Subject: Automated tray handling line for our trial halls

Hello,

We are a research group for indoor growing. We need an automated tray handling line that takes growing rafts and trays of seed plugs through their stations. We will build twelve a year in our own workshop, one for each trial hall, and we rearrange the stations between experiments.

The rafts are fixed: foam, 600 x 1,200 x 100 mm, up to 12 kg wet. Each has 16 plant holes of 30 mm, in four rows 290 mm apart with a pitch of 130 mm, which open 50 mm down into 60 mm root chambers. The raft's foot is 20 mm high and set in 25 mm all round. Its underside has a pocket of 482 x 188 x 24 mm. The plug trays are yours to design and weigh up to 35 kg full. Rafts and plug trays must travel in separate streams. Plugs need seed holes, water and firming; used rafts need a wash.

Finished rafts go to our growing rack. Its own lift takes them from below, 2.39 m above the floor and 4.8 m to the side of the point where they are raised. We want 30 rafts an hour. One attendant may move rafts between stations.

The hall gives you 10.5 x 14.5 m and 3.2 m of clear height, and the floor takes 3.5 t in all. It is humid, and the floor is hosed down to a gully. There is 400 V three-phase with 8 kW, air at 6 bar and mains water. We put up the fence, with an interlocked gate and light curtains. Emergency stops must meet ISO 13850. If power or air fails, no raft or tray may drop.

Parts and shop work should stay under €120,000 a line.

Regards,
Trial systems group

## Design

## What the rafts and the hall ask for

Thirty rafts an hour leaves 120 s for each. I rate raft handling at 15 kg and the cross table and tower at 40 kg, for some margin. A raft is wet foam, so it should hang or rest by its shape, not by squeezing.

Plug trays run on the left lane and rafts on the right, 2,195 mm apart. Robot B moves rafts from a floor stack to the right lane. Robot A moves them from the lane to a table that travels crosswise. The attendant wheels them by trolley to a lift tower, and a shuttle under a bridge takes them to the rack.

## Choices that shape the line

| Question | Chosen | Alternative, and why it loses |
|---|---|---|
| Moving rafts | Column robot: one lift, three upright joints | A six-axis arm holds 15 kg x 9.81 x 1.26 m = 185 N m at its shoulder for the load alone, and two such arms strain the price |
| Frame | 60 mm slotted aluminium, 3.6 kg/m | 60 x 3 steel tube weighs 5.4 kg/m; about 1.5 t of frame becomes 2.3 t and the line 3.8 t. Welded frames can't be rearranged either |
| Holding a raft | Toes hooked under the plant cups | Side pads at friction 0.2 need 147 / 0.4 = 368 N on the foam, and let go without air |
| Long travels | Toothed belts | A screw nearly 5 m long would whirl at useful speed |

## Reaching without carrying weight on the joints

Both robots have a 350 mm upper arm and a 550 mm forearm. To set the gripper square over its raft on the lane, A's wrist stands 893 mm from its column and B's 880 mm, of 900 mm available.

Moving mass is about 57 kg: raft 15, gripper 5, forearm 7, carriage 30. Robot inertias are estimates at full reach. Turning axes ramp in 0.4 s, straight ones at 2 m/s².

| Axis | Needs | Drive gives, continuous |
|---|---|---|
| Swing, 60°/s | 37 kg m² x 2.6 rad/s² = 97 N m | 220 N m: 2.39 N m x 100, less 8% |
| Lift, 400 mm/s | 57 x (9.81 + 2) = 673 N, and about 0.9 kN more for 0.2 s to spin up the screw | 1,500 N; 5,000 N peak |
| Elbow, 90°/s | 18 x 3.93 = 71 N m | 80 N m |
| Wrist, 120°/s | 4.7 x 5.24 = 25 N m | 40 N m |
| Lane section | 80 kg x 9.81 x 0.3 x 0.04 m = 9.4 N m | 20 N m |
| Cross table | 100 kg x 2 m/s² = 200 N | 300 N |
| Table lift | 70 kg x 9.81 = 690 N | 1,000 N |
| Tower | 67 kg x 11.8 = 790 N | 1,200 N |
| Shuttle | 30 kg x 2 = 60 N | 300 N |

The overhung arm puts 340 N m on the column. Over blocks 120 mm apart that is 1.4 kN a block, against 26.5 kN rated. The elbow's crossed roller bearing must take about 190 N m of tilt, which is a condition when buying it.

At 400 mm/s the 10 mm lead turns at 2,400 rpm. With a 20% margin, a 25 mm screw is good for only about 2,000 rpm over its 1.3 m free length. A 32 mm screw just reaches 2,400 rpm, so I take that.

The fence and the spray arm turn about upright axes, so their 4.5 N m actuators only accelerate light links. Dosing pump and brush are bought with their motors; their torque in use has to be tried.

## Picking up a raft by its plant holes

Four fingers drop through the 30 mm holes. Their toes are 22 mm long. The jaws then close by 15 mm, which puts 11 mm of each toe under its cup. On robot A each toe carries about 37 N. Robot B grips off the raft's middle, so each of its far toes carries 147 x 175 / 219 / 2 = 59 N. On 11 x 7.9 mm that is 0.68 N/mm², and expanded polystyrene crushes at roughly 0.1 to 0.4. The fingers need round 24 mm toes, which bear on about 265 mm² at 0.22 N/mm²; what does your foam stand? A double-solenoid valve with a check valve leaves the jaws closed without power or supply.

On the cross table, four steel dogs enter the pocket in the raft's underside as the table sinks, with 1 mm of play on each side.

## Handing over at 2.39 m

Two 59 mm pins on the tower's shelf enter the 60 mm root chambers and hold the raft to 0.5 mm. The shuttle tray drives over it with lips 558 mm apart, which pass the 550 mm foot with 4 mm on each side. Play at the pins can shift the raft's far end by 720 / 390 = 1.8 mm; the rest must cover foam and sheet tolerances, to be measured before release. The shelf sinks and the raft stays on the lips. The rack's lift reverses this.

With 700 N in each belt strand and the full load, a pulley puts 1.73 kN on the hoist shaft, 110 mm from its bearing. That is about 67 MPa at the keyway, or 134 MPa with a notch factor of 2, so this shaft is 31.75 mm C45, which endures some 240 MPa.

## Working on the plugs

Four air heads with four 3 mm needles each prick the seed holes, stopping 5 mm over the tray's floor. A stripper plate keeps plugs from lifting with them. A swinging arm waters the tray. An air tamper firms the plugs, but its one 60 mm pad meets only one of the heads' four rows; it needs a bar with four 40 mm pads, as the outer rows lie only 24 mm from the tray's rim. Rafts are pushed through a washer with a driven brush; whether it cleans the root chambers is to be tested.

## Making twelve a year

No piece justifies a mould or a press tool. Sheet is designed for laser and press brake, bars for the saw.

| Pieces | Material | Process, and what it asks |
|---|---|---|
| Posts, rails | 6063-T6 | Sawn profile; shared lengths |
| Foot plates, cross carriage, table | 6061-T6 | Laser or milling; flat outlines |
| Hoods, ducts, shuttle tray | 5052-H32 | Laser and bend; open folds; hoods get their sides welded on |
| Robot columns | S235 tube | Rail seats milled in one set-up, so the rails lie in one plane |
| Plug trays | HDPE | Routed from slab |
| Raft guides, wear strips | HDPE | Sawn strip |
| Lane shafts, head bodies | Stainless 303 | Sawn; turned |
| Pinions | 42CrMo4 | Hobbed, hardened |
| Gripper fingers | Stainless 304 | Laser; round toes welded on |

Motors, reducers, linear rails, ball screws, bearings, belts, cylinders and switchgear are bought.

## Cables that turn with the robots

Power and signals enter each base through two conduits. The harness loops round the lift motor, which allows ±165° of swing, and rises through the slewing ring's 190 mm bore. It climbs inside the column and crosses to the carriage in an energy chain. A slack hose bridges the elbow. Air lines to the jaws lie in a loop round the wrist.

## Building and servicing

Frames go up from the back of the hall, module by module. Shafts are built on the bench with pulleys and bearings, then bolted down; jack screws stretch the belts. Each robot grows from the floor: base, column, carriage, forearm, gripper, covers. A hatch in the base reaches both motors, the valve and its driver board.

## Check against the brief

| Target | Verdict |
|---|---|
| 10.5 x 14.5 m, 3.2 m high | Met: about 9.3 x 12.9 m, or 9.7 x 13.2 m with rafts swung right out; 2.73 m high |
| 3.5 t | About 3.0 t estimated; to be weighed |
| Raft 12 kg, plug tray 35 kg | Drives sized for 15 and 40 kg; to be load tested |
| Rack at 2.39 m, 4.8 m aside | Met: tray pads at 2,390 mm, 4,810 mm of travel |
| 30 rafts an hour | Tower 5.3 s up, shuttle 9.6 s each way, about 25 s before ramps; the attendant's share is to be tested |
| 8 kW | Motor ratings 7.33 kW plus 0.48 kW at 24 V; losses come on top and pass 8 kW if all run at full rating. The needs above at full speed are only 2 x 0.9 kW for the robots, 0.3 for the lanes and 0.4 for tower, cross table and shuttle: 2.5 kW, or 5 kW at half efficiency, plus the 24 V; simultaneous peaks are to be tested |
| Separate streams | Met: two lanes |
| Rearranging | Met for the frames: clamped connectors and slot nuts; moved feet need new floor anchors |
| Nothing drops | Brakes hold both robot lifts and the tower; a closed-centre valve holds the table, whose leakage is to be tested; the grippers need the round toes |
| ISO 13850 | Two-channel stops ramp the drives down, then remove torque and vent the air; to be tested. Two bench panels with start keys and the washer have no stop button beside them; each must get one |
| Wet hall | No drip trays: water runs to the gully past motors under the lanes; to be tested. Against shock, these motors, the cross table's and those in the robots' bases must be IP66, and the control cabinet's splash-proof vents must give way to closed cooling |
| €120,000 | Not costed; own column robots, shared profile lengths and no tooling serve it; the parts list must be priced before the first order |

Trade-offs, and what stays open:

- Nothing drives rafts from the cross table to the tower. The attendant sets the hourly rate.
- Fingers and the tower's pins need empty plant holes. A raft that passes both robots and the tower gives up seven of its sixteen places. Are nine plants a raft enough for your trials?
- Robot B reaches only the upper two of three stacked rafts, and its elbow folds fully to one side only.
- The yoke's slot leaves the column an open section. Swing ramps of 97 N m can twist it by about 0.4° over 1.1 m of slot, or 9 mm at the raft. It springs back at rest, but rings at about 3 Hz, so the fingers must wait until it settles; how long is to be tested.
- Only the controller keeps the grippers clear of columns and lanes, and the arms rely on your fence for guarding.
- Without air, the needle heads' light rods can sink. They could prick a hand beneath, so each head needs a cylinder with a round rod and a lock that grips it when the air goes.
- An emergency stop on the shuttle needs friction of 2 / 9.81 = 0.2 under a wet raft. Rubber pads should give it; this is to be tested. A raft that slid off would fall on whoever stands at the washer. But from 0.5 m/s, even at friction 0.1 and with the tray stopped dead, it slides 0.5² / (2 x 9.81 x 0.1) = 0.13 m, and it tips off the 700 mm tray only after 0.35 m. The model that follows has none of the changes I ask for yet, and can't be released until it shows the rod locks, the round toes, the tamper's four pads, the added stop buttons and the sealed motors and cabinet.

design.py (build123d, millimetres) builds the pieces and their assembly, and ends with product, the parts list, where each made piece names the folder of its shop programs. Its other words: bodies: what moves as one, the first standing still; joins: how the copies of a body hold; joints: a tree, each at 0 in the pose drawn; stops: copies that meet at the end of a range; loops: pins that close a linkage; couples: gears, screws, belts and cables; cables: drawn only; order: each copy with the way it comes from, and how far; show: about six seconds of the product at work; stands: false if it is held, hung or bolted down; mounted: what a wall, door or bench holds; yearly: how many are made in a year; spec: the ratings, loads, sizes and flows of such a product; drives: what moves each axis; tools: tool points with their payload. Part 1 of 7:

FILE: design.py
"""Automated tray handling line: two column robots, two conveyor lanes, cross transfer, planting beam, lift tower and bridge shuttle."""

import math
from contextlib import ExitStack, contextmanager
from functools import cache

from build123d import *


# ---------------------------------------------------------------- sizes: stock and screws
SHEET, THICK_SHEET = 1.9, 3.04
PLATE_5, PLATE_6, PLATE_8, PLATE_10, PLATE_13, PLATE_16, PLATE_19 = 4.76, 6.35, 7.94, 9.53, 12.7, 15.88, 19.05
PITCH = {3: 0.5, 4: 0.7, 5: 0.8, 6: 1, 8: 1.25, 10: 1.5, 12: 1.75}
CLEAR = {3: 3.4, 4: 4.5, 5: 5.5, 6: 6.6, 8: 9, 10: 11, 12: 13.5}
CAP_HEAD = {3: (5.5, 2.5), 4: (7, 3), 5: (8.5, 4), 6: (10, 5), 8: (13, 6), 10: (16, 8), 12: (18, 10)}  # ISO 4762: head, key
NUTS = {6: (10, 5.2), 8: (13, 6.8)}  # ISO 4032: flats, height
SUNK_HEAD = 2.24  # ISO 10642: head over thread diameter
SCREW_LENGTHS = (8, 10, 12, 16, 20, 25, 30, 35, 40, 45, 50, 55, 60, 65, 70, 80, 90, 100, 120, 140, 150, 160)
PLAY = 0.04  # off the diameter of a pilot
LEAD_IN, PRESS = 0.5, 0.02
RIVET_NUT, FITTING_FOOT = (6.1, 10), 4

# ---------------------------------------------------------------- sizes: slotted profile and feet
PROFILE = 60
HALF = PROFILE / 2
SLOT, SLOT_LIP, SLOT_ROOM, SLOT_DEPTH = 10, 6, 21, 17
PROFILE_WALL, PROFILE_CORE, PROFILE_CORNER = 2, 10.2, 3
CONNECTOR_LEG, CONNECTOR_DEPTH = 32, 16
FOOT, FOOT_CORNER, FOOT_HOLES, FOOT_BLOCK, FOOT_HEIGHT = 130, 22, 90, 69.85, 35
POST_THREAD = 32

# ---------------------------------------------------------------- sizes: floor plan (centre lines of the profiles; a "top" is a post's end)
LOW_RAIL = 100
GAUGE, WIDE_GAUGE, NARROW_GAUGE = 720, 770, 180
BAY_X, BAY_Y, BAY_TOP, BAY_MID, BAY_CORNER_TOP = (-1560, 0), (0, 2150), 780, 390, 450
BAY_STRUTS_Y, BAY_SIDE_Y = (600, 1480), 970
WINDOW_X, WINDOW_RAIL, WINDOW_CLEAR = (-810, -210), 635, 570  # in the rear wall; its left strut ends over the carriers' way
BAY_TIES_Y, BAY_TIE_ENDS, BAY_CASTOR_X = (160, 1260, 1560), (-1120, -1200), -285
BRACKET, BRACKET_HOLE = (72, 50), 52
END_CAP = 3
SLOPE_Z = (400, 740)
SLOPE_RUN = BAY_Y[1] - BAY_Y[0] - PROFILE
SLOPE = math.degrees(math.atan2(SLOPE_Z[1] - SLOPE_Z[0], SLOPE_RUN))
BRACE_RUN = 95
LEFT_LANE, LEFT_LEVEL, LEFT_START = -695, 310, 2300
RIGHT_LANE, RIGHT_LEVEL, RIGHT_START = 1500, 250, 1850
RIGHT_X, LEFT_X = [(lane - gauge / 2, lane + gauge / 2) for lane, gauge in ((RIGHT_LANE, WIDE_GAUGE), (LEFT_LANE, GAUGE))]
RIGHT_POSTS_Y, RIGHT_GUIDE = (1700, 3570, 5650, 6910, 8090), 420
PLANTER_Y, PLANTER_TOP, PLANTER_POST_X, LANE_LEGS_Y = 3780, 630, -1390, 3130
GANTRY_X, GANTRY_Y, GANTRY_TOP, GANTRY_MID, GANTRY_LOW = (-1450, 60), (5650, 7880, 9390), 1210, 680, 80
CROSS_LEVEL, CROSS_FRAMES_X, CROSS_FOOT_Y = 350, (1180, 2060, 2420, 3600, 4200), 120
CROSS_BELT_Y, CROSS_REAR_Y, CROSS_IDLER_X = 950, 1150, 1300
TOWER_X, TOWER_Y, TOWER_TOP = (180, 900), (10800, 11680), 2730
TOWER_BARS_Z = (LOW_RAIL, 1220, 1730, 2230, 2700)
BRIDGE_LOW = 2200
BRIDGE_POSTS_X = ((-4960, -3090, -1330), (-4850, -1080))  # front, back
BRIDGE_STRUTS_X = ((-3830, -2480, -1770, -540), (-4450, -3700, -3420, -2280, -440))
RACK_X, RACK_Y, RACK_TOP, RACK_DECK = (-3810, -3690, -3090), (4870, 5930, 7100, 7500, 9920), 2110, 1780
LOW_TABLE_X, LOW_TABLE_Y, LOW_TABLE_TOP = (-3910, -3030), (5230, 6490), 600
CAGE_X, CAGE_Y, CAGE_TIE_X, CAGE_LOW, FENCE_X = (1040, 2550), (11160, 12670), 1920, 110, 3150
BENCH, BENCH_TOP, BENCH_MID, BENCH_LOW, BENCH_SIDE_Z = (1180, 1060), 700, 450, 130, 365
RUNNER_TIE = 180  # behind the bench's front posts; it carries the runners' front ends
CABINETS = {"Control cabinet": (2920, 9250, 1350), "Air cabinet": (3040, 10750, GANTRY_TOP)}  # x and y of the stand, its top
PANEL_POST, SENSOR_POST = (2700, 8930), (2780, 1800)
WASHER_AT, WASHER_STAND = (-3040, 11180), (GAUGE, 500)
SUMP, SUMP_AT, SUMP_STAND = (470, 1000, 440), (3130, 8350), (500, GAUGE)
LANE_BOX_Y, JUNCTION_BOX_AT, VALVE_BOX_X, CABINET_FOOT = 8650, (-1785, 555), -165, 70
GANTRY_STRUTS_Y, GANTRY_REAR_TOP, PORTAL_POST_X, PORTAL_RAIL = (6010, 6420, 6850), BAY_TOP, 940, 590
GANTRY_TIES_X, GANTRY_VALVE_X, GANTRY_STRUTS_X = (-1180, -700), -520, (-1160, -220)
CROSS_KNEES_Y, CROSS_LEGS_Y, CROSS_LOW, FENCE_RAILS = (440, 640), (1510, 1000), 75, (130, 570, 880)
RACK_WING_X, RACK_STRUT_X, RACK_MID, RACK_SILVER_Z = -4290, -3240, 1040, 1560
RACK_SIDE, RACK_FOOT_Y, RACK_SIDE_Y, RACK_TIES_Y = 830, 5230, 8660, (5400, 6500, 8700)  # where the low and the high side rail begin
RACK_RAILS = (900, 1040, 1150, 1390)  # across the rear: tie, tank, pump, covers
UPPER_DECK_AT, UPPER_DECK_TIES, LOW_DECK_TIES = (-3510, 5780), 1100, 800
DRAIN_LENGTH, SEALING_WASHER = 45, 1.5
STACKS = ((3390, 3520, 1200, 500), (3255, 5620, 1700, 720))  # x, y, length and gauge of the skids
PALLET, STACK_TIERS = (700, 1700, 150), 3
BENCHES = ((-3400, 7880), (-3340, 9080), (1760, 11900))

# ---------------------------------------------------------------- sizes: bay deck, guide bars, carriers and rafts
DECK, DECK_X, DECK_Y, DECK_CORNER, DECK_BOLTS = (910, 1670), -725, 695, 130, 110
TUBE = 38.1
CROSS_BARS = ((1180, 60, 90), (930, 0, 1370))  # length, shift from the deck's middle, y
CROSS_BAR_SCREWS = 780
GUIDE_BAR, GUIDE_HOLES, GUIDE_SPACERS = 2220, (30, 1750), (27, 107)
SPACER, SPACER_WALL, STAND_OFF = 19.05, 4.5, 43
CARRIER, CARRIER_CORNER, CARRIER_RIM, CARRIER_FLOOR = (679, 700, 50), 70, 20, 25
CARRIER_BAR, CARRIER_BAR_SCREWS, CARRIER_BAR_Y = 540, 480, -270
CARRIER_LUG, CARRIER_NOTCH = (100, 50), (24, 14)  # in the rear corners; in the front rim
FRAME_CARRIER_CORNER, FRAME_CARRIER_LUG, FRAME_CARRIER_BARS = 12, (40, 90), 610
CARRIERS_Y = (3600, 7230)
RAFT, DEEP_RAFT, RAFT_HOLE = (600, 1200, 100), (600, 780, 150), 30
RAFTS_Y, RAFT_FOOT = (2332, 3720, 5000), (25, 20)  # the foot's inset and height
RAFT_PITCH, RAFT_ROW = 130, 290
RAFT_CUP, RAFT_CHAMBER = 50, 60  # each plant cup opens into a wider root chamber
RAFT_POCKET, RAFT_POCKET_MOUTH = (482, 188, 24), 8  # air pocket in the underside
STATION_Y = 3000  # where robot B takes and gives rafts
RAFT_PLAY, RAFT_GUIDE_BEVEL = 1.5, 8
RAFT_GUIDE, RAFT_GUIDE_SCREWS, RAFT_GUIDES_Y = (320, 40, (WIDE_GAUGE - PROFILE - RAFT[0]) / 2 - RAFT_PLAY), 160, range(1950, 8000, 690)

# ---------------------------------------------------------------- sizes: belt drives
SHAFT, SHAFT_HEIGHT = 19.05, 70
LIGHT = dict(shaft=SHAFT, height=SHAFT_HEIGHT, key=4.763, ring=30, eye=62, hub=44, foot=(40, 127), bolts=95, case=(105, 92), stand_off=43, pedestal="Pedestal", key_name="Shaft key")  # bearing UCPH204-12
HEAVY = dict(shaft=31.75, height=90, key=6.35, ring=44, eye=82, hub=60, foot=(50, 161), bolts=121, case=(115, 120), stand_off=72, pedestal="Hoist pedestal", key_name="Hoist key")  # bearing UCPH206-20
KEY_LENGTH = 44.45  # square keys to ANSI B17.1
TAKE_UP, TAKE_UP_SCREWS, JACK_SCREW = (38.1, 25.4, 15), 26, 35
PEDESTAL_FOOT = 15
PULLEY, PULLEY_FLANGE, PULLEY_FACE, PULLEY_RIM, PULLEY_HUB = 80, 84, 42, 3, (LIGHT["hub"], 18)
CROWN, CROWN_FLAT, CROWN_EDGE = 0.6, 12, 4  # off the diameter at the edges of a flat belt's pulley; its lands
BELT_WIDTH, BELT, BELT_X, HOIST_BELT_X = 40, 3, 230, 250
BELT_PITCH, PULLEY_TEETH = 10, 25  # AT10
FEED = math.pi * PULLEY / 360  # mm of belt a degree
BELT_TOP = SHAFT_HEIGHT + PULLEY / 2 + BELT
RAFT_Z = RIGHT_LEVEL + HALF + BELT_TOP
SECTION, SECTION_PITCH, SECTION_TIES = 1900, 2050, 1060
TORQUE_ARM, TORQUE_LUG, LUG = (SECTION - SECTION_TIES) / 2, 65, 17
TORQUE_ARM_WIDTHS, TORQUE_ARM_END = (76, 30), 16  # at the gearmotor and at the frame; beyond each screw
OUTBOARD_MOTOR, SHAFT_FLAT, FLAT_END = 165, 1, 35  # the flat's depth, and where it ends before a bearing's middle
BED, BED_BOLT_X, WEAR_STRIP, STRIP_SCREWS = 1760, 55, 8, 1600
ROUND_RAIL, RAIL_OFFSET, RAIL_LOW, RAIL_HIGH, RAIL_FOOT, COLLAR = 30, 24, 37, 92, 8, 10
BUFFER, BUFFER_PITCH, BUFFER_RISE, COLLAR_EAR = (15, 15), 22, 22, (38, 30)  # a stop collar's ear carries two buffers, so far over the rail's axis
BUSHING, BUSHING_TOP, BUSHING_HOLES = 70, 33, 50
CLAMP, CLAMP_SCREWS, HOIST_CLAMPS = (80, 80), 58, 82  # eight teeth; the hoist has a clamp on each end of each belt
CROSS_CENTRES, CROSS_TRAVEL, CROSS_BUSHINGS, TOW = 2720, 2500, 300, 560
CROSS_RANGE = (-15, CROSS_TRAVEL)  # the table parks short of its left buffers
TOWER_CENTRES, TOWER_IDLER_Z, TOWER_RANGE, TOWER_BUSHINGS, TOWER_AT = 2435, 130, (-726, 1386), 100, 890
SHUTTLE_CENTRES, SHUTTLE_IDLER_X, SHUTTLE_RANGE, SHUTTLE_BUSHINGS, SHUTTLE_AT = 5300, -4700, (-1060, 3760), 240, 1300
SHUTTLE_Y, HAND_OVER_X = TOWER_Y[0] + 360, 350  # the middle of a raft on the tower's shelf

# ---------------------------------------------------------------- sizes: transfer table
TABLE_AT, TABLE_LIFT, TABLE_LOADING_X = (835, 360), 50, 1050
TABLE_SIDE = ((240, -535), (315, -200), (315, 310), (230, 535))
TABLE_SLOT_X, TABLE_SLOT, TABLE_SLOT_Y, TABLE_MOUTH, TABLE_CHANNEL = 85, 46, (-250, 435), 76, 6
DOGS_Y, DOG, DOG_SCREWS = (-160, 210), (110, 60), 60
LIFTER, LIFTER_SCREWS, LIFTER_PLATE, LIFTER_PLATE_SCREWS = (64, 200, 100), (40, 176), (60, 146, 12), (40, 120)
LIFTER_PLATE_Z = 20

# ---------------------------------------------------------------- sizes: planting beam
BEAM_X, BEAM_LENGTH, BEAM_BOLTS = -935, 1290, (-350, 100, 550)
BEAM_SHELF, BEAM_TOP, BEAM_Y = 60, 155, (-350, -170, -45)  # from the carrying rail's slot
HEAD_PITCH, HEAD_GAP, HEAD_Y = 175, 240, -255
LAST_HEAD_X = LEFT_LANE + HEAD_PITCH + HEAD_GAP / 2
SOCKETS_X = [LAST_HEAD_X - k * HEAD_PITCH - (HEAD_GAP - HEAD_PITCH) * (k > 2) for k in range(6, -1, -1)]
LEVER_VALVE_X, *HEADS_X = SOCKETS_X[2:]  # two sockets are empty, the third holds the heads' air valve, and four heads stand over the carrier
SOUNDER_X, SOUNDER = -1270, (30, 160)
BEAM_PROP_X, BEAM_PROP_Y, BEAM_PROP_TOP = -210, -312, 680  # the rail under the beam's front edge
ROLLER, ROLLER_PIN = (53.975, 270), (9.9, 20)  # its pin lies in that rail's core
STRIPPER_BOLTS, STRIPPER_HOLE, STRIPPER_HALF = (-960, -700, -490), 27, 25
HEAD_FLANGE, HEAD_BODY, HEAD_BORE, HEAD_SCREWS = (88, 8), (56, 100), 36, 72
CYLINDER, CYLINDER_NOSE, HEAD_STROKE = (27, 140), (22, 20), 100  # ISO 6432, bore 20
HOLDER, NEEDLE, NEEDLE_HOLE, NEEDLE_CIRCLE, NEEDLE_SEAT = (30, 73), (3, 115), 3.03, 20, 10
NEEDLE_POINT, VISION_TILT = 1.2, 50
HEAD_CAP, HEAD_KNOB, KNOB_STEM = (60, 36), (50, 16), 14
MASTS = ((-1330, 380), (-950, 190))  # x, height
MAST = 22.225

# ---------------------------------------------------------------- sizes: covers and cabinets
DUCT, DUCT_FLANGE, DUCT_PITCH = (190, 100), 30, 1726  # two long ones lie end to end
DUCTS = {"Long duct": (196, 1920), "Front duct": (680, 1920)}  # from x, to x
DUCTS_Y, FRONT_DUCT_Y = (6230, 6700), 5470
TUNNEL, TUNNELS_Y = (WIDE_GAUGE - PROFILE, 450, 400), (5930, 6400)
LIP, LID_SCREW_INSET, TRAP_AT = 25, 30, (-50, 90)
BOXES = {  # width, height, depth, spacing of the two bolts along the width, paint
    "Control cabinet": (500, 1290, 220, 440, "light"),
    "Air cabinet": (650, 1100, 160, 500, "beige"),
    "Panel box": (320, 180, 140, 160, "white"),
    "Lane box": (630, 400, 320, 400, "grey"),
    "Junction box": (330, 310, 240, 180, "yellow"),
    "Valve box": (240, 400, 70, 140, "red"),
}
TROLLEY_AT, TROLLEY, TROLLEY_LEG, TROLLEY_WHEEL, CASTOR = (3110, 7160), (460, 1080), 665, (32, 110), 115  # the wheels stand beside and behind the front legs
CANISTER, CANISTER_AT, HAND_PUMP_AT, HAND_PUMP_SCREWS, TAP_AT = (170, 260, 270), (40, -330), (-130, -390), 150, (15, -460)
STRIP, STRIP_WINDOW, STRIP_WINDOWS_Z = 250, 140, (980, 1480, 1980, 2480)
LIFT_BACK, LIFT_SHELF, LIFT_SHELF_TOP = (640, 560), (630, 120), -3  # width and height; length and depth
SHUTTLE_TRAY, TRAY_LIP, TRAY_PAD = (640, 700, 162), 41, (30, 2)
LOCATING_PIN, PIN_LAND, PIN_THREAD = (RAFT_CHAMBER - 1, 43, 25), 10, 12  # foot, tip, height

# ---------------------------------------------------------------- sizes: the stations' mechanisms
TURNTABLE, TURNTABLE_BOLTS, TURNTABLE_FACE, TURNTABLE_CIRCLE = (150, 80, 50), 110, 64, 44  # rotary air actuator
LINK, LINK_HOLE, PIVOT = 26, 10.2, (10, 10, 9)  # ISO 7379 shoulder screw: shoulder across and long, thread length
FENCE_Y, FENCE_CRANK, FENCE_ANGLE, FENCE_RANGE = (1560, 1960), 380, -57, (-18, 12)
STAY_X, STAY_Y, STAY_LUG, STAY_SPACER = -1315, 2680, 95, 72
HOLD_DOWN, HOLD_DOWN_BOLTS, HOLD_DOWN_NOSE, HOLD_DOWN_STROKE = (46, 77), 76, (170, 103), 25  # the nose's reach and height
BAY_CLAMPS, BENCH_CLAMPS, CAGE_CLAMPS = ((-1150, 38), (-450, 55)), ((-3325, -90), (-3040, -90)), ((1780, -90), (1900, -90))  # x, heading of the nose
LOADING_STRIP, LOADING_STRIPS, STRIP_SEAT = (30, 720, 33), 630, (15, 18)
STOP_FOOT, STOP_BOLTS, STOP_PIVOT, STOP_LEVER, STOP_SWING, STOP_PLATE = (140, 160), (110, 120), 75, 200, 25, (290, 400)
LANE_PLATES = {  # from x, to x, from y, to y, bolts
    "Middle plate": (-900, -490, 4700, 6170, [(x, y) for x in (-820, -570) for y in (4770, 5830)]),
    "Side plate": (-425, -70, 5120, 6170, [(LEFT_X[1], 5180), (LEFT_X[1], 6110), (-120, GANTRY_Y[0])]),
}
PLATE_SPACER = 72
SPRAY_ARM_AT, SPRAY_ARM, SPRAY_SWING, NOZZLE_Z = (-1240, 500), (850, 190), 45, 150  # x and z of its actuator; length and height
TAMPER_AT, TAMPER_REACH, TAMPER_FOOT = (-570, 7170), 70, (40, 60, 111)  # stem, pad, length
TOOL_RAIL, BENCH_RAIL_Y, CAGE_RAIL_Y, BENCH_POSTS_X, BENCH_STRUTS = 640, 8480, 12560, (-3720, -2950), ((-3420, 970), (-3210, 1110))
BENCH_PANEL_Z, BENCH_RUNNERS, BENCH_STOP_X, RED_BRACKET, RED_BRACKET_Y = 965, 550, -3560, (130, 430, 160), 8330
CAGE_STRUTS_X, CAGE_POSTS_X, CAGE_PANEL_X = (1240, 1660, 1790), (2100, 2380), 1370
DOSING_AT, DOSING_BODY, DOSING_FLANGE, DOSING_CIRCLE, DOSING_BOLTS, TANK_X, TANK_DRAIN = (-3230, -240), 150, 200, 178, 120, -3540, (100, 0)
BRUSH, BRUSH_RAIL, WASHER_PANEL, WASHER_MOUTH = (200, 620), 560, 720, (620, 260, 128)
SPRAY_PIPE_Z = 840  # under the washer's hood
CROSS_BEAMS_X, CROSS_BEAM_TOP, CROSS_BEAM_BOLTS = (1212, 1420, 3900), (106, 118), (1500, 2210, 3000, 3800)  # front beam's start, rear beam's start, their end
COWL = ([(22, SHEET), (-34, SHEET), (-34, 50), (-250, 50), (-335, 5), (-335, -100)], [(-60, -100)], 250, [(0, -70), (0, 70)], "dark")
CASINGS = {  # a folded wrap between two welded cheeks: its section (x, z, and a radius if it is rolled), the cheek's further corners, width, bolts, paint
    "Washer hood": ([(275, SHEET), (228, SHEET), (228, 275, 90), (-280, 240, 16), (-280, 0)], [], 740, [(250, -200), (250, 200)], "beige"),
    "Pump cowl": COWL,
    "Filling chute": COWL,
    "Dosing tank": ([(-160, 228), (-160, 0, 12), (160, 0, 12), (160, 120)], [(45, 120), (45, 228)], 230, [(0, -60), (0, 60)], "light"),
    "Spray arm": ([(SPRAY_ARM[0], 120), SPRAY_ARM, (-20, SPRAY_ARM[1]), (-80, 130), (-80, 0), (50, 0)], [], 120, [], "white"),
}
TABLE_ROD, TABLE_ROD_LEGS, TABLE_ROD_BEND, TABLE_ROD_BOLTS = TUBE, (880, 1300), 160, ((-440, 0), (-820, 0), (0, 760))
CHUTE_WINDOW = (210, 70, -48)

# ---------------------------------------------------------------- sizes: sensors and cable runs
SENSORS = {  # the rail's x and top, height of the beam over it, places: lane's start, station, end of each section
    "Photo sensor": (RIGHT_X[0], RIGHT_GUIDE + HALF, 22, (1790, STATION_Y - RAFT[1] / 2, 3700, 5570, 7900)),
    "Carrier sensor": (LEFT_X[0], LEFT_LEVEL + HALF, 155, (2520, 3600, 4060, 6110, 8160)),
}
STOP_BUTTONS = ((BAY_X[0], BAY_Y[0], 560), (PORTAL_POST_X, GANTRY_Y[0], 780), (TOWER_X[0], TOWER_Y[0], 900), (*PANEL_POST, 560), (GANTRY_X[0], GANTRY_Y[0], 900))  # on a post
TABLE_STOP_X = 3800  # on the front rail, where the table is unloaded
CHAIN, CHAIN_END, CHAIN_WINDOW, CHAIN_RISE, CHAIN_LOOP = 28, (32, 20), (26, 24), (20, 32), 100  # energy chain; its middle over the fixed and the moving end's foot
CHAIN_SCREWS, CROSS_CHAIN_AT, TABLE_AIR_X = ((0, 32), (0, 57)), (2680, 1097), 1950
BONDS = ((RIGHT_X[1], RIGHT_POSTS_Y[-1]), (GANTRY_X[0], GANTRY_Y[-1]), (TOWER_X[1], TOWER_Y[1]))  # posts with an earth terminal
TRUNKS_X, RISERS_X, CABLE_PITCH = (-600, 1780), (22, 945), 11
CONDUITS, COIL_AT, EARTH_STRAP_X = {"A": ((1480, 1400), (1480, 1250)), "B": ((1900, 2600), (1900, 2780))}, (2680, 8680), -260

# ---------------------------------------------------------------- sizes: column robots
ROBOTS = {  # place, turn of the base, pose in degrees, height of the carriage's shelf, lift and elbow ranges, column length, height of the reader post
    "A": dict(at=(750, 1400), base=90, swing=0, elbow=66, wrist=126, shelf=1330, lift=(-815, 90), fold=(-135, 135), column=1180, housing=100),
    "B": dict(at=(2720, 3130), base=-38, swing=155, elbow=-15, wrist=-148, shelf=1680, lift=(-1115, 5), fold=(-135, 30), column=1450, housing=-165),  # its hood is closed on one side
}
SWING_RANGE, WRIST_RANGE, CLEAR_OF_LANE = 165, 180, {"A": 55, "B": -35}  # a robot goes right down only beside the lane
BASE, BASE_FACET = 520, 35
BASE_LEG, BASE_LEGS, BASE_DECK, LID_POSTS = (44.45, 302), 340, 490, 420
GLANDS, GLAND_HOLE = ((0, 190), (-150, 170)), 25.5  # power; signals and air
GLAND_SIZES = {"Power gland": (32, 27), "Gland": (25, 20)}  # thread, bore
HATCH, HATCH_Z, HATCH_LAP = (290, 250), 175, 20
VALVE, VALVE_AT, VALVE_HOLES, EARTH_AT = (70, 22, 28), (100, 140), 30, (60, -170)
MODULE, RING_TEETH, PINION_TEETH, BACKLASH = 2.5, 130, 26, 0.05
GEAR_CENTRES = MODULE * (RING_TEETH + PINION_TEETH) / 2
RING_BORE, RING_TRACK, RING_HEIGHT, RING_STEP, RING_INNER_CIRCLE, RING_OUTER_CIRCLE, RING_BOLTS = 190, 245, 50, 5, 212, 284, 12
PINION_WIDTH, PINION_BORE, KEY, KEYWAY_TO = 36, 22, 6, 13.8  # DIN 6885 key
GEARBOX, GEARBOX_PILOT, GEARBOX_CIRCLE = (90, 115), 80, 100
SERVO_FACE = {60: (50, 70, 5, 14, 30), 80: (70, 90, 6, 19, 35)}  # by frame: pilot, bolt circle, screw, shaft, shaft length
SERVO_FLANGE, SERVO_KEYS = 8, {60: (5, 9), 80: (6, 12)}  # DIN 6885: width, top over the axis
SERVOS = {"Swing": (80, 125, "750 W 2.39 N m", 2700), "Lift": (80, 175, "1 kW 3.18 N m with 24 V spring brake", 3900), "Elbow": (60, 86, "400 W 1.27 N m", 1100), "Wrist": (60, 70, "200 W 0.64 N m", 800)}
DECK_Z = PLATE_16 + BASE_LEG[1]
RING_Z = DECK_Z + PLATE_16
FLANGE_Z = RING_Z + RING_HEIGHT
COLUMN_Z = FLANGE_Z + PLATE_16
COLUMN, COLUMN_WALL, COLUMN_CORNER, COLUMN_SLOT, COLUMN_FLANGE = (203.2, 152.4), 9.53, 14, 46, 310
COLUMN_FACE = COLUMN[1] / 2
CABLE_WAY, CHAIN_Z, CHAIN_FEED = (-70, 47), -50, 130  # inside the column; the chain's moving end on the carriage; the cables' exit over its fixed end
HEIGHT_SWITCH, HEIGHT_SWITCH_AT = (24, 90, 12), (-74, 990)
RAIL_X, RAIL_START, RAIL_PITCH, RAIL = 68, 10, 60, (23, 22)  # profile rail 25
BLOCK, BLOCK_TOP, BLOCK_HOLES, BLOCKS_Z = (48, 84), 40, 35, (-17, 103)
RAIL_SEAT = 0.5  # milled into the tube, so that both rails lie in one plane
RAIL_FACE = COLUMN_FACE - RAIL_SEAT
CARRIAGE_FACE = RAIL_FACE + BLOCK_TOP
CARRIAGE_HALF = CARRIAGE_FACE + PLATE_13
CARRIAGE_Z, BULKHEAD_X, SHELF_HALF = (-45, 135), 110, 83
YOKE_Z, YOKE_EARS = 27, 100
BUFFER_Y, LIFT_BUFFERS_X = COLUMN_FACE + 11, (-BUFFER_PITCH, 0, BUFFER_PITCH)
COVER_STRIP, STRIP_BLOCK, STRIP_BLOCK_SCREWS = 84, 22.225, 66
BALL_SCREW, BALL_LEAD, BALL_NUT, NUT_FLANGE, NUT_CIRCLE, JOURNAL = 32, 10, (50, 90), (80, 14, 62), 65, 20  # DIN 69051 nut; a 25 screw would whirl below 2400 rpm
BELL, BELL_FLANGE, BELL_SPIGOT, BELL_CIRCLE = (105, 92), (138, 10), (60, 12), 124
SUPPORT_PILOT, SUPPORT_FLANGE, SUPPORT_CIRCLE = (57, 30), (68, 22), 70  # FK20
COLUMN_CAP, CAP_SCREWS_Y, ROOF, ROOF_SCREWS = (212, 164), 90, (230, 220), 140
UPPER_ARM, FOREARM, FOREARM_TUBE, FOREARM_WALL, FOREARM_CORNER = 350, 550, 114.3, 4.76, 8
KNEE, DROP, WRIST_RECESS = 72, 105, 50
WRIST_LOOP = 125  # radius of the air lines' slack round the wrist
FLAT_ARM, WRIST_HOUSING, WRIST_WAY = 76.2, 134, 24  # A's straight forearm lies behind its drum
WRIST_PLATE_Z = {"A": WRIST_RECESS - WRIST_HOUSING, "B": WRIST_RECESS - FOREARM_TUBE / 2 - KNEE - DROP}
FOREARM_OVALS, OVAL, HOSE_X, FOREARM_WAYS = (250, 395), (76, 32), 215, (88, 24)
REDUCERS = {  # strain wave units
    "Elbow": dict(size=32, ratio=80, flange=(138, 24), pilot=113, height=38, cavity=90, circle=125, bolts=12, screw=6, output=96, output_circle=62, output_bolts=8, output_screw=10, grams=3200),
    "Wrist": dict(size=20, ratio=120, flange=(93, 17), pilot=72, height=28, cavity=60, circle=82, bolts=8, screw=5, output=63, output_circle=50, output_bolts=4, output_screw=6, grams=980),  # ISO 9409-1-50-4-M6
}
ADAPTOR, OUTPUT_PILOT, DOWEL, SMALL_DOWEL, DOWEL_PLAY = 14, 30, 6, 4, 0.02
DOWEL_SLOT = (10, 10)  # length and depth; it takes up the scatter in the spacing of a bought ring's two dowels
BEARING_FLOAT, SCREW_KEY, SCREW_KEY_Z, PLUG_WAY = 2, (6, 20, 3.5), -43, 20  # DIN 6885 key: width, length, depth in the journal
HOOD_TAIL, HOOD_TOP, HOOD_NOSE, HOOD_CHIN, HOOD_LOW, HOOD_NOTCH = -157, 150, 440, -15, -145, 135
COLLAR_LOW, COLLAR_TAIL, COLLAR_FRONT, DRUM_END = -62, -120, 132, 500
DRUM_RADIUS, DRUM_FLAT, DRUM_WRAP = 82, 108, 157  # each side is rolled through this angle
DRUM_OPENINGS = ((45, 30, 30, (220, 295, 370, 445)), (132, 42, 26, (220, 300, 420)))  # angle from the top, length, width, places
DRUM_RAIL, DRUM_RAIL_X, DRUM_RAIL_Y, DRUM_FITTINGS_X = 19.05, (145, 480), -10, (255, 330)
DRUM_GUARD, DRUM_GUARD_BAR, DRUM_GUARD_Y = ((52, 142), (30, 10)), 8, -50  # its corners, out from the drum's end and up
HEAD_BOX_TOP, HEAD_BOX_LEFT, HEAD_BOX_RIGHT, HEAD_BOX_GAP, HEAD_BOX_FRONT = 290, -113, 128, (-78, -56), (-110, -126)  # its front is skewed
HEAD_BOX_TAB, HEAD_BOX_SCREWS = (170, 42), 130
LID_TILT, LID_RISE, LID_SKEW, LID_Y, LID_SCREWS, LID_SCREW_DROP = 7, 33, 26, (-102, 100), 90, 13
HOOD_SCREWS_Z, COVER_PLAY = (-15, 115), 0.61
HOUSING, HOUSING_WALL, HOUSING_CORNER, HANGER_X = (76.2, 370), 3.18, 10, -200
ROOF_TOP = PLATE_16 + STAND_OFF + SHEET + THICK_SHEET  # over the column's end
POST_LENGTH = {"A": HOUSING[1], "B": COLUMN_Z + ROBOTS["B"]["column"] + ROOF_TOP - ROBOTS["B"]["shelf"] - ROBOTS["B"]["housing"]}  # A's rides on the collar, B's hangs from the roof
CAM_RAIL, CAM_RAIL_X, CAM_RAIL_PITCH = 38.1, 68, 120
HANDLE_X, HANDLE_Z, HANDLE, CAMERA_Z = -20, -36, 96, 315
GRIP_NEAR, GRIP_SIDE, GRIP_DROP = 145, 130, 74  # from the wrist's flange: out to the near fingers, aside to the raft's middle, down to its top
GRIPS = {  # from the near to the far fingers and to the raft's middle, between the two of a pair, side of the guide rods, their turn against the raft's width
    "A": dict(far=RAFT_ROW, middle=RAFT_ROW / 2, pair=RAFT_PITCH, side=-1, turn=90),
    "B": dict(far=2 * RAFT_PITCH, middle=1.5 * RAFT_PITCH, pair=RAFT_ROW, side=1, turn=0),
}
GRIP_HUB, GRIP_ARM, GRIP_BAR, GRIP_TIE = 76, 38, (19.05, 25.4), 96
GRIP_ROD, GRIP_ROD_LENGTH, GRIP_RODS, GRIP_ROD_SEAT, GRIP_ROD_HOLE, SLEEVE = 15.875, 470, 56, 15.85, 15.9, (18, 15.95)
HOOP_ROD, HOOP_HOLE, HOOP_Y, HOOP_DROP, HOOP_LENGTH, HOOP_STARTS, HOOP_LINKS_X = 12.7, 12.8, -50, 50, 280, (-120, -140), (-105, 110)
FINGER_SHANK, FINGER_TOE, FINGER_TAPER, FINGER_SCREWS = 10, (22, 9), 55, 13  # the toes hook under the rafts' plant cups
JAW_STROKE, JAW_CYLINDER, JAW_NOSE, JAW_ROD = 15, (20, 70), (16, 16), (6, 143)  # ISO 6432, bore 16
BOARD, BOARD_HOLES, BOARD_AT, BOARD_SPACER = (90, 60, 1.6), (80, 50), (-100, 150), 10

# ---------------------------------------------------------------- materials and finishes
STEEL, SHEET_STEEL, STAINLESS = "mild steel S235", "steel DC01", "stainless steel 304"
ALUMINIUM, BENT_ALUMINIUM, EXTRUDED = "aluminium 6061-T6", "aluminium 5052-H32", "aluminium 6063-T6"
PAINT = {"yellow": "#e9d018 paint", "amber": "#f0ae08 paint", "red": "#b31d16 paint", "grey": "#8f9194 paint", "light": "#bdbdba paint", "beige": "#aaa595 paint", "white": "#dededb paint", "dark": "#5d6065 paint", "black": "#1f1f21 paint"}
SILVER, BLACK = "anodised aluminium", "black plastic"

X, Y, Z = Vector(1, 0, 0), Vector(0, 1, 0), Vector(0, 0, 1)
CUT = Mode.SUBTRACT


# ================================================================ features that many pieces share
def grid(dx, dy, x=0, y=0):
    """The corners of a rectangle about (x, y); two points if one side is 0."""
    return sorted({(x + i * dx / 2, y + j * dy / 2) for i in (-1, 1) for j in (-1, 1)})


def ring(diameter, count, start=0, x=0, y=0):
    """Points on a bolt circle."""
    turns = [math.radians(start + k * 360 / count) for k in range(count)]
    return [(x + diameter / 2 * math.cos(a), y + diameter / 2 * math.sin(a)) for a in turns]


def both(width, middle=0):
    return middle - width / 2, middle + width / 2


def block(xs, ys, zs, mode=Mode.ADD):
    with Locations((min(xs), min(ys), min(zs))):
        Box(abs(xs[1] - xs[0]), abs(ys[1] - ys[0]), abs(zs[1] - zs[0]), align=Align.MIN, mode=mode)


def boss(diameter, z0, z1, points=((0, 0),), plane=Plane.XY, mode=Mode.ADD):
    """Cylinders from z0 to z1 along the plane's normal."""
    with Locations(*[plane.location * Pos(x, y, (z0 + z1) / 2) for x, y in points]):
        Cylinder(diameter / 2, abs(z1 - z0), mode=mode)


def holes(diameter, points=((0, 0),), plane=Plane.XY):
    with Locations(*[plane.location * Pos(x, y) for x, y in points]):
        Hole(diameter / 2)


def tapped(size, depth, points, plane):
    """Blind threads that go in against the plane's normal, drilled three pitches deeper."""
    boss(size, -depth, 0, points, plane, CUT)
    boss(round(size - PITCH[size] + 0.01, 1), -depth - 3 * PITCH[size], 0, points, plane, CUT)


def reamed(diameter, depth, points, plane):
    """Blind holes that go in against the plane's normal, and end in the drill's point."""
    boss(diameter, -depth, 0, points, plane, CUT)
    with Locations(*[plane.location * Pos(x, y, -depth) for x, y in points]):
        Cone(0, diameter / 2, 0.3 * diameter, align=(Align.CENTER, Align.CENTER, Align.MAX), mode=CUT)


def underside(z=0):
    return Plane((0, 0, z), x_dir=X, z_dir=-Z)


def outline(points, plane=Plane.XY, corner=0):
    area = sum(a[0] * b[1] - b[0] * a[1] for a, b in zip(points, [*points[1:], points[0]]))
    with BuildSketch(plane) as sketch:
        Polygon(*(points if area > 0 else points[::-1]), align=None)
        if corner:
            fillet(sketch.vertices(), corner)
    return sketch.sketch


def rounded(width, height, corner, points=((0, 0),), plane=Plane.XY):
    with BuildSketch(plane) as sketch:
        with Locations(*points):
            RectangleRounded(width, height, corner)
    return sketch.sketch


def openings(length, width, points, plane=Plane.XY):
    """Round holes, or slots along x."""
    with BuildSketch(plane) as sketch:
        with Locations(*points):
            SlotOverall(length, width) if length > width else Circle(width / 2)
    return sketch.sketch


def symmetric(half):
    """A half outline at +x, continued by its mirror image."""
    return [*half, *[(-x, y) for x, y in half[::-1]]]


def box_section(width, height, wall, corner, plane=Plane.XY):
    with BuildSketch(plane) as sketch:
        RectangleRounded(width, height, corner)
        RectangleRounded(width - 2 * wall, height - 2 * wall, corner - wall, mode=CUT)
    return sketch.sketch


def folded(path, thickness, plane=Plane.XZ):
    """The section of a bent sheet: the metal lies to the left of the path. A corner's third number is its inside radius."""
    near = [Vector(*p[:2]) for p in path]
    ways = [(b - a).normalized() for a, b in zip(near, near[1:])]
    lefts = [Z.cross(w) for w in ways]
    far = [p + (a + b) * (thickness / (1 + a.dot(b))) for p, a, b in zip(near, [lefts[0], *lefts], [*lefts, lefts[-1]])]
    with BuildSketch(plane) as sketch:
        Polygon(*near, *far[::-1], align=None)
        for k in range(1, len(path) - 1):
            radius = (*path[k], bend_radius(thickness))[2]
            outer, inner = (near[k], far[k]) if ways[k - 1].cross(ways[k]).Z > 0 else (far[k], near[k])
            fillet(sketch.vertices().sort_by_distance(inner)[0], radius)
            fillet(sketch.vertices().sort_by_distance(outer)[0], radius + thickness)
    return sketch.sketch


def bend_radius(thickness):
    return 2 if thickness < 2 else 4


def pan(width, depth, height, thickness):
    """A sheet on z = 0 with four flanges folded up."""
    bend = bend_radius(thickness) + thickness
    block(both(width - 2 * bend), both(depth - 2 * bend), (0, thickness))
    for span, length, plane in ((width, depth, Plane.XZ), (depth, width, Plane.YZ)):
        extrude(folded([(-span / 2, height), (-span / 2, 0), (span / 2, 0), (span / 2, height)], thickness, plane), amount=length / 2 - bend - 1, both=True)


def turned(*points):
    """A body of revolution about z through (diameter, z) points."""
    revolve(outline([(d / 2, z) for d, z in points], Plane.XZ), Axis.Z)


def spur(teeth):
    """An involute wheel with a tooth on +x."""
    pitch = MODULE * teeth / 2
    base, tip, root = pitch * math.cos(math.radians(20)), pitch + MODULE, pitch - 1.25 * MODULE
    start = max(base, root)

    def involute(r):
        angle = math.acos(base / max(r, base))
        return math.tan(angle) - angle

    def flank(k, side, r):
        angle = 2 * math.pi * k / teeth + side * ((math.pi * MODULE / 2 - BACKLASH) / (2 * pitch) + involute(pitch) - involute(r))
        return r * math.cos(angle), r * math.sin(angle)

    with BuildSketch() as sketch:
        with BuildLine():
            for k in range(teeth):
                for side in (-1, 1):
                    ThreePointArc(flank(k, side, start), flank(k, side, (start + tip) / 2), flank(k, side, tip))
                    if root < base:
                        Line(flank(k, side, root), flank(k, side, base))
                Line(flank(k, -1, tip), flank(k, 1, tip))
                Line(flank(k, 1, root), flank(k + 1, -1, root))
        make_face()
    return sketch.sketch


# ================================================================ the parts list
PIECES, LENGTHS = {}, {}


def made(name, material, finish):
    PIECES[name] = {"folder": name.lower().replace(" ", "_").replace("-", "_"), "material": material, "finish": PAINT.get(finish, finish)}


def cut(kind, length, material, finish):
    """A piece that is named for its length."""
    name = f"{kind} {length}"
    LENGTHS[name] = length
    made(name, material, finish)
    return name


def bought(name, what, material, finish, grams, threads=(), **more):
    PIECES[name] = {"bought": what, "material": material, "finish": PAINT.get(finish, finish), "grams": round(grams), **({"threads": list(threads)} if threads else {}), **more}


def thread(size, z0, z1, points=((0, 0),), plane=Plane.XY, male=False, pitch=None):
    ends = [[[round(v, 3) for v in plane.from_local_coords((x, y, z))] for z in (z0, z1)] for x, y in points]
    return [{"male": male, "d": size, "pitch": pitch or PITCH[size], "from": a, "to": b} for a, b in ends]


# ================================================================ fasteners
@cache
def make_cap_screw(size, length):
    head, key = CAP_HEAD[size]
    with BuildPart() as screw:
        boss(head, 0, size)
        boss(size, -length, 0)
        with BuildSketch(Plane.XY.offset(size)):
            RegularPolygon(key / 2, 6, major_radius=False)
        extrude(amount=-0.55 * size, mode=CUT)
    return screw.part


@cache
def make_sunk_screw(size, length):
    head = SUNK_HEAD * size
    with BuildPart() as screw:
        turned((0, 0), (head, 0), (size, (size - head) / 2), (size, -length), (0, -length))
        with BuildSketch():
            RegularPolygon(size / 3, 6, major_radius=False)
        extrude(amount=-0.44 * size, mode=CUT)
    return screw.part


bought("Hammer nut", "hammer nut for profile 45, slot 10, M8, steel", "mild steel", "zinc steel", 7, thread(8, 2.5, -6))


@cache
def make_hammer_nut():
    length, width, thickness, bevel, neck = 19.5, 9.8, 6, 2.5, 2.5
    with BuildPart() as nut:
        turned((8, neck), (width, neck), (width, 0), (length, 0), (length, bevel - thickness), (length - 2 * bevel, -thickness), (8, -thickness))
        for side in (-1, 1):
            block((side * width / 2, side * length), both(length), (-thickness, 0), CUT)
    return nut.part


bought("Rivet nut", "blind rivet nut M4, flush head", "stainless steel", "stainless steel", 1, thread(4, 0, -RIVET_NUT[1]))


def make_rivet_nut():
    """The bulge that it forms behind the sheet is left out"""
    with BuildPart() as nut:
        boss(RIVET_NUT[0], -RIVET_NUT[1], 0)
        holes(4)
    return nut.part


CONNECTORS = {"Connector": 90, "Slope connector": 90 + SLOPE, "Steep connector": 90 - SLOPE, "Brace connector": 135}
for name, angle in CONNECTORS.items():
    bought(name, f"inside corner clamp connector {angle:.0f} deg, slot 10, with two set screws", "steel", "zinc steel", 45)


@cache
def make_connector(name):
    """Its legs lie in the slots of two profiles, where their set screws spread them."""
    angle = math.radians(CONNECTORS[name])
    tip, back = Vector(math.cos(angle), math.sin(angle)) * CONNECTOR_LEG, Vector(-math.sin(angle), math.cos(angle)) * CONNECTOR_DEPTH
    heel = (-CONNECTOR_DEPTH / math.tan(angle / 2), -CONNECTOR_DEPTH)
    with BuildPart() as connector:
        extrude(outline([heel, (CONNECTOR_LEG, -CONNECTOR_DEPTH), (CONNECTOR_LEG, 0), (0, 0), (tip.X, tip.Y), ((tip + back).X, (tip + back).Y)], Plane.XZ), amount=SLOT / 2, both=True)
    return connector.part


# ================================================================ frames
def four_times(points):
    return [[(x, y) for x, y in points], [(-y, x) for x, y in points], [(-x, -y) for x, y in points], [(y, -x) for x, y in points]]


SLOT_FLANK = [(HALF - SLOT_DEPTH, SLOT / 2), (HALF - SLOT_LIP - 5, SLOT_ROOM / 2), (HALF - SLOT_LIP, SLOT_ROOM / 2), (HALF - SLOT_LIP, SLOT / 2), (HALF, SLOT / 2)]
PROFILE_OUTLINE = sum(four_times([*[(x, -y) for x, y in SLOT_FLANK[::-1]], *SLOT_FLANK, (HALF, HALF)]), [])
VOID_FLANK = [(11, 6.5), (18, SLOT_ROOM / 2 + PROFILE_WALL), (HALF - PROFILE_WALL, SLOT_ROOM / 2 + PROFILE_WALL), (HALF - PROFILE_WALL, HALF - PROFILE_WALL - 1)]
PROFILE_VOIDS = four_times([*VOID_FLANK, *[(y, x) for x, y in VOID_FLANK[::-1]]])


@cache
def profile_section():
    with BuildSketch() as section:
        Polygon(*PROFILE_OUTLINE, align=None)
        fillet(section.vertices().sort_by_distance((0, 0, 0))[-4:], PROFILE_CORNER)
        Circle(PROFILE_CORE / 2, mode=CUT)
        for void in PROFILE_VOIDS:
            Polygon(*void, align=None, mode=CUT)
    return section.sketch


@cache
def make_profile(length):
    with BuildPart() as bar:
        extrude(profile_section(), amount=length)
    return bar.part


@cache
def make_post(length):
    with BuildPart() as bar:
        extrude(profile_section(), amount=length)
        boss(12, 0, POST_THREAD, mode=CUT)
    return bar.part


def mitred_profile(length, start, end):
    """A profile whose ends lean by these angles about y."""
    with BuildPart() as bar:
        extrude(profile_section(), amount=length + PROFILE)
        extrude(profile_section(), amount=-PROFILE)
        for z, angle, keep in ((0, start, Keep.TOP), (length, end, Keep.BOTTOM)):
            split(bisect_by=Plane((0, 0, z), z_dir=(-math.tan(math.radians(angle)), 0, 1)), keep=keep)
    return bar.part


SLOPE_LENGTH, BRACE_LENGTH = SLOPE_RUN / math.cos(math.radians(SLOPE)), BRACE_RUN * math.sqrt(2)
made("Sloping rail", EXTRUDED, "yellow")
made("Brace", EXTRUDED, "yellow")


def make_sloping_rail():
    return mitred_profile(SLOPE_LENGTH, SLOPE, SLOPE)


def make_brace():
    return mitred_profile(BRACE_LENGTH, -45, 45)


made("Foot plate", ALUMINIUM, "grey")
made("Foot block", ALUMINIUM, "grey")


def make_foot_plate():
    with BuildPart() as plate:
        extrude(rounded(FOOT, FOOT, FOOT_CORNER), amount=PLATE_13)
        holes(CLEAR[12], grid(FOOT_HOLES, FOOT_HOLES))  # for floor anchors
        with Locations(underside()):
            CounterSinkHole(CLEAR[12] / 2, SUNK_HEAD * 6, counter_sink_angle=90)
    return plate.part


def make_foot_block():
    with BuildPart() as plate:
        block(both(FOOT_BLOCK), both(FOOT_BLOCK), (PLATE_13, FOOT_HEIGHT))
        holes(CLEAR[12])
    return plate.part


# ================================================================ loading bay, guide bars, carriers and rafts
DECK_BOLT_POINTS = [(x, y - DECK_Y) for y in BAY_TIES_Y[:2] for x in both(DECK_BOLTS)]
made("Bay deck", ALUMINIUM, "#a2a2a3 paint")

def make_bay_deck():
    with BuildPart() as plate:
        extrude(rounded(*DECK, DECK_CORNER), amount=PLATE_10)
        holes(CLEAR[8], DECK_BOLT_POINTS)
        holes(6, [(x, y - DECK_Y) for _, _, y in CROSS_BARS for x in both(CROSS_BAR_SCREWS)])
    return plate.part


made("Corner bracket", STEEL, "zinc steel")
made("Loading strip", "HDPE", "#e9d018 plastic")
bought("End cap", "soft end cap for profile 60", "TPE", "#e9d018 plastic", 12)
LOADING_STRIP_SCREWS = [(0, BAY_TIES_Y[2]), (0, BAY_Y[1])]


def make_corner_bracket():
    leg, width = BRACKET
    with BuildPart() as bracket:
        extrude(folded([(0, leg), (0, 0), (leg, 0)], THICK_SHEET), amount=width / 2, both=True)
        holes(CLEAR[8], [(BRACKET_HOLE, 0)])
        holes(CLEAR[8], [(0, BRACKET_HOLE)], Plane.YZ)
    return bracket.part


def make_end_cap():
    with BuildPart() as cap:
        extrude(rounded(PROFILE, PROFILE, PROFILE_CORNER), amount=END_CAP)
        boss(PROFILE_CORE + PRESS, -10, 0)
    return cap.part


def make_loading_strip():
    """Two of them take a carrier from the deck's edge to the belts."""
    width, length, height = LOADING_STRIP
    with BuildPart() as strip:
        block(both(width), (LEFT_START - PULLEY / 2 - length, LEFT_START - PULLEY / 2), (0, height))
        with Locations(*[(x, y, height) for x, y in LOADING_STRIP_SCREWS]):
            CounterBoreHole(CLEAR[8] / 2, STRIP_SEAT[0] / 2, STRIP_SEAT[1])
    return strip.part


BARS = {  # ends along x, screw size, screw places
    "Front bar": (both(*CROSS_BARS[0][:2]), 6, both(CROSS_BAR_SCREWS)),
    "Rear bar": (both(*CROSS_BARS[1][:2]), 6, both(CROSS_BAR_SCREWS)),
    "Carrier bar": (both(CARRIER_BAR), 6, both(CARRIER_BAR_SCREWS)),
    "Guide bar": ((0, GUIDE_BAR - 1), 8, GUIDE_HOLES),
}
for name in BARS:
    made(name, ALUMINIUM, SILVER)


def make_round_bar(name):
    ends, size, places = BARS[name]
    with BuildPart() as rod:
        boss(TUBE, *ends, plane=Plane.YZ)
        holes(CLEAR[size], [(x, 0) for x in places])
    return rod.part


def make_spacer(length):
    with BuildPart() as tube:
        boss(SPACER, 0, length)
        holes(SPACER - 2 * SPACER_WALL)
    return tube.part


for name in ("Carrier", "Frame carrier"):
    made(name, "HDPE", "#9c1b1b plastic")
CARRIER_STUDS = grid(CARRIER_BAR_SCREWS, 0, y=(CARRIER_RIM - CARRIER[1]) / 2)
FRAME_CARRIER_STUDS = grid(*[side - 2 * CARRIER_RIM - lug for side, lug in zip(CARRIER, FRAME_CARRIER_LUG)])


def carrier_pocket():
    x, y = [side / 2 - CARRIER_RIM for side in CARRIER[:2]]
    with BuildSketch() as pocket:
        Polygon(*symmetric([(x, -y), (x, y - CARRIER_LUG[1]), (x - CARRIER_LUG[0], y - CARRIER_LUG[1]), (x - CARRIER_LUG[0], y)]), align=None)
        fillet(pocket.vertices().sort_by(Axis.Y)[2:], 12)
        fillet(pocket.vertices().sort_by(Axis.Y)[:2], CARRIER_CORNER - CARRIER_RIM)
    return pocket.sketch


def carrier_notches():
    return rounded(CARRIER_NOTCH[0], CARRIER_RIM + 26, 10, grid(CARRIER_BAR_SCREWS, 0, y=(CARRIER_RIM - CARRIER[1]) / 2))


def carrier_tag_seats():
    return rounded(70, 24, 10, grid(CARRIER[0] - 2 * CARRIER_RIM - CARRIER_LUG[0], 0, y=(CARRIER[1] - CARRIER_LUG[1]) / 2 - CARRIER_RIM))


def make_carrier():
    width, length, height = CARRIER
    with BuildPart() as tray:
        extrude(rounded(width, length, CARRIER_CORNER), amount=height)
        extrude(Pos(Z=height) * carrier_pocket(), amount=CARRIER_FLOOR - height, mode=CUT)
        extrude(Pos(Z=height) * carrier_notches(), amount=-CARRIER_NOTCH[1], mode=CUT)
        extrude(Pos(Z=height) * carrier_tag_seats(), amount=-CARRIER_NOTCH[1], mode=CUT)
        holes(6, [*grid(CARRIER_BAR_SCREWS, 0, y=CARRIER_BAR_Y), *CARRIER_STUDS])
    return tray.part


def frame_carrier_room():
    (x, y), (dx, dy) = [side / 2 - CARRIER_RIM for side in CARRIER[:2]], FRAME_CARRIER_LUG
    return symmetric([(x - dx, -y), (x - dx, dy - y), (x, dy - y), (x, y - dy), (x - dx, y - dy), (x - dx, y)])


def make_frame_carrier():
    """Square, with a lug in each corner and a bar at each end."""
    width, length, height = CARRIER
    with BuildPart() as tray:
        extrude(rounded(width, length, FRAME_CARRIER_CORNER), amount=height)
        extrude(outline(frame_carrier_room(), Plane.XY.offset(height), FRAME_CARRIER_CORNER), amount=CARRIER_FLOOR - height, mode=CUT)
        holes(6, [*grid(CARRIER_BAR_SCREWS, FRAME_CARRIER_BARS), *FRAME_CARRIER_STUDS])
    return tray.part


bought("Raft", "growing raft 600 x 1200 x 100, 16 plants", "PS", "#e2e0dc plastic", 3000, prop=True)
bought("Deep raft", "growing raft 600 x 780 x 150, 12 plants", "PS", "#dcdad5 plastic", 3000, prop=True)


def row_pitch(size, rows):
    return size[1] / rows - 10


def raft(size, rows):
    width, length, height = size
    rim, corner, (inset, foot) = 20, 70, RAFT_FOOT
    with BuildPart() as slab:
        extrude(rounded(width, length, 35, plane=Plane.XY.offset(foot)), amount=height - foot)
        chamfer(slab.edges().filter_by(Plane.XY), 6)
        extrude(rounded(width - 2 * inset, length - 2 * inset, 10), amount=foot)
        x, y = width / 2 - rim, length / 2 - rim
        extrude(outline(symmetric([(x - corner, -y), (x, corner - y), (x, y - corner), (x - corner, y)]), Plane.XY.offset(height)), amount=-4, mode=CUT)
        extrude(rounded(*RAFT_POCKET[:2], 2), amount=RAFT_POCKET[2], mode=CUT)  # the table's dogs centre it by this pocket
        loft([rounded(*[side + 2 * (RAFT_POCKET_MOUTH - z) for side in RAFT_POCKET[:2]], 2, plane=Plane.XY.offset(z)) for z in (0, RAFT_POCKET_MOUTH)], ruled=True, mode=CUT)
        with GridLocations(RAFT_PITCH, row_pitch(size, rows), 4, rows):
            Hole(RAFT_HOLE / 2)
            Cylinder(RAFT_CHAMBER / 2, 2 * (height - RAFT_CUP), mode=CUT)
        boss(14, height - 10, height, grid(width - 64, length - 64), mode=CUT)  # stacking sockets
    return slab.part


def make_raft():
    return raft(RAFT, 4)


def make_deep_raft():
    return raft(DEEP_RAFT, 3)


bought("Pallet", "closed-deck hygiene pallet 700 x 1700 x 150", "HDPE", "#dcdad5 plastic", 12000)


def make_pallet():
    width, length, height = PALLET
    with BuildPart() as pallet:
        extrude(rounded(width, length, 30), amount=height)
        chamfer(pallet.edges().group_by(Axis.Z)[-1], 8)
        extrude(rounded(width - 160, length / 2 - 90, 20, grid(0, length / 2)), amount=height - 15, mode=CUT)
    return pallet.part


made("Raft guide", "HDPE", "#e9d018 plastic")
RAFT_GUIDE_SECTION = symmetric([(RAFT_GUIDE[1] / 2, 0), (RAFT_GUIDE[1] / 2, RAFT_GUIDE[2] - RAFT_GUIDE_BEVEL / 2), (RAFT_GUIDE[1] / 2 - RAFT_GUIDE_BEVEL, RAFT_GUIDE[2])])  # the bevel leads a raft in from above


def make_raft_guide():
    length, width, height = RAFT_GUIDE
    with BuildPart() as guide:
        extrude(outline(symmetric([(length / 2, 0), (length / 2 - height, height)]), Plane.XZ), amount=width / 2, both=True)
        extrude(outline(RAFT_GUIDE_SECTION, Plane.YZ), amount=length, both=True, mode=Mode.INTERSECT)
        with Locations(*[(x, y, height) for x, y in grid(RAFT_GUIDE_SCREWS, 0)]):
            CounterSinkHole(CLEAR[8] / 2, SUNK_HEAD * 4 + 0.5, counter_sink_angle=90)
    return guide.part


# ================================================================ belt drives: shafts along z in their own frame
SHAFTS = {  # size, spacing of the bearings, places of the pulleys and of the gearmotor, pulley, whether it is keyed
    "Lane shaft": (LIGHT, GAUGE, both(2 * BELT_X), 0, "Pulley", False),
    "Wide lane shaft": (LIGHT, WIDE_GAUGE, both(2 * BELT_X), 0, "Pulley", False),
    "Idler shaft": (LIGHT, NARROW_GAUGE, (0,), None, "Toothed pulley", True),
    "Drive shaft": (LIGHT, NARROW_GAUGE, (0,), OUTBOARD_MOTOR, "Toothed pulley", True),
    "Hoist shaft": (HEAVY, GAUGE, both(2 * HOIST_BELT_X), 0, "Hoist pulley", True),
}
for name in SHAFTS:
    made(name, *(("steel C45", "blackened steel") if name == "Hoist shaft" else ("stainless steel 303", "bright steel")))
KEYS = {"Shaft key": (LIGHT["key"], KEY_LENGTH), "Hoist key": (HEAVY["key"], KEY_LENGTH), "Screw key": SCREW_KEY[:2]}
for name, (width, length) in KEYS.items():
    bought(name, f"parallel key {width} x {width} x {length}, round ends", "steel C45", "bright steel", width * width * length * 0.0078)


def shaft_ends(name):
    _, gauge, _, motor, *_ = SHAFTS[name]
    return -gauge / 2 - 25, max(gauge / 2 + 25, (motor or 0) + 55)


def shaft_hubs(name):
    _, _, pulleys, motor, *_ = SHAFTS[name]
    return sorted([*pulleys, *[motor] * (motor is not None)])


def key_outline(width, length, x, places):
    with BuildSketch(Plane.YZ.offset(x)) as sketch:
        with Locations(*[(0, z) for z in places]):
            SlotOverall(length, width, rotation=90)
    return sketch.sketch


def make_key(name):
    width, length = KEYS[name]
    with BuildPart() as key:
        extrude(key_outline(width, length, 0, [0]), amount=width)
    return key.part


def shaft_flat(name):
    return rounded(SHAFT + 7, SHAFTS[name][1] - 2 * FLAT_END, 8, plane=Plane.YZ.offset(SHAFT / 2 - SHAFT_FLAT))


def make_shaft(name):
    size, *_, keyed = SHAFTS[name]
    with BuildPart() as shaft:
        boss(size["shaft"], *shaft_ends(name))
        if keyed:
            extrude(key_outline(size["key"], KEY_LENGTH, -size["shaft"] / 2, shaft_hubs(name)), amount=key_depth(size), mode=CUT)
        else:  # one flat for all set screws, so that the shaft has no notch where the belts bend it
            extrude(shaft_flat(name), amount=SHAFT, dir=X, mode=CUT)
    return shaft.part


def key_depth(size):
    return round(0.56 * size["key"], 1)


def hub_keyway(size):
    block((key_depth(size) - size["shaft"] / 2 - size["key"] - 0.2, 0), both(size["key"]), both(120), CUT)


PULLEY_BORE = SHAFT + 0.03
SET_SCREW_Z = PULLEY_FACE / 2 + PULLEY_RIM + PULLEY_HUB[1] / 2
CROWNED_FACE = sorted([(d, z) for d, width in ((PULLEY, CROWN_FLAT), (PULLEY - CROWN, PULLEY_FACE - 2 * CROWN_EDGE), (PULLEY - CROWN, PULLEY_FACE)) for z in both(width)], key=lambda p: p[1])
made("Pulley", ALUMINIUM, "aluminium")
for name, size in (("Toothed pulley", LIGHT), ("Hoist pulley", HEAVY)):
    bought(name, f"timing pulley AT10, {PULLEY_TEETH} teeth, for 40 belt, bore {size['shaft']} with keyway", "aluminium", "aluminium", 650, thread(8, size["hub"] / 2, size["shaft"] / 2, [(0, SET_SCREW_Z)], Plane.YZ))
PIECES["Set screw"] = {"bought": "ISO4026 M8x12"}


def flanged_pulley(size, running_face):
    face, side = PULLEY_FACE / 2, PULLEY_FACE / 2 + PULLEY_RIM
    bore, hub, end = size["shaft"] + PULLEY_BORE - SHAFT, size["hub"], side + PULLEY_HUB[1]
    turned((bore, -side), (PULLEY_FLANGE, -side), (PULLEY_FLANGE, -face), *running_face, (PULLEY_FLANGE, face), (PULLEY_FLANGE, side), (hub, side), (hub, end), (bore + 2 * LEAD_IN, end), (bore, end - LEAD_IN))
    boss(8, 0, hub, [(0, SET_SCREW_Z)], Plane.YZ, CUT)


def make_pulley():
    with BuildPart() as pulley:
        flanged_pulley(LIGHT, CROWNED_FACE)
    return pulley.part
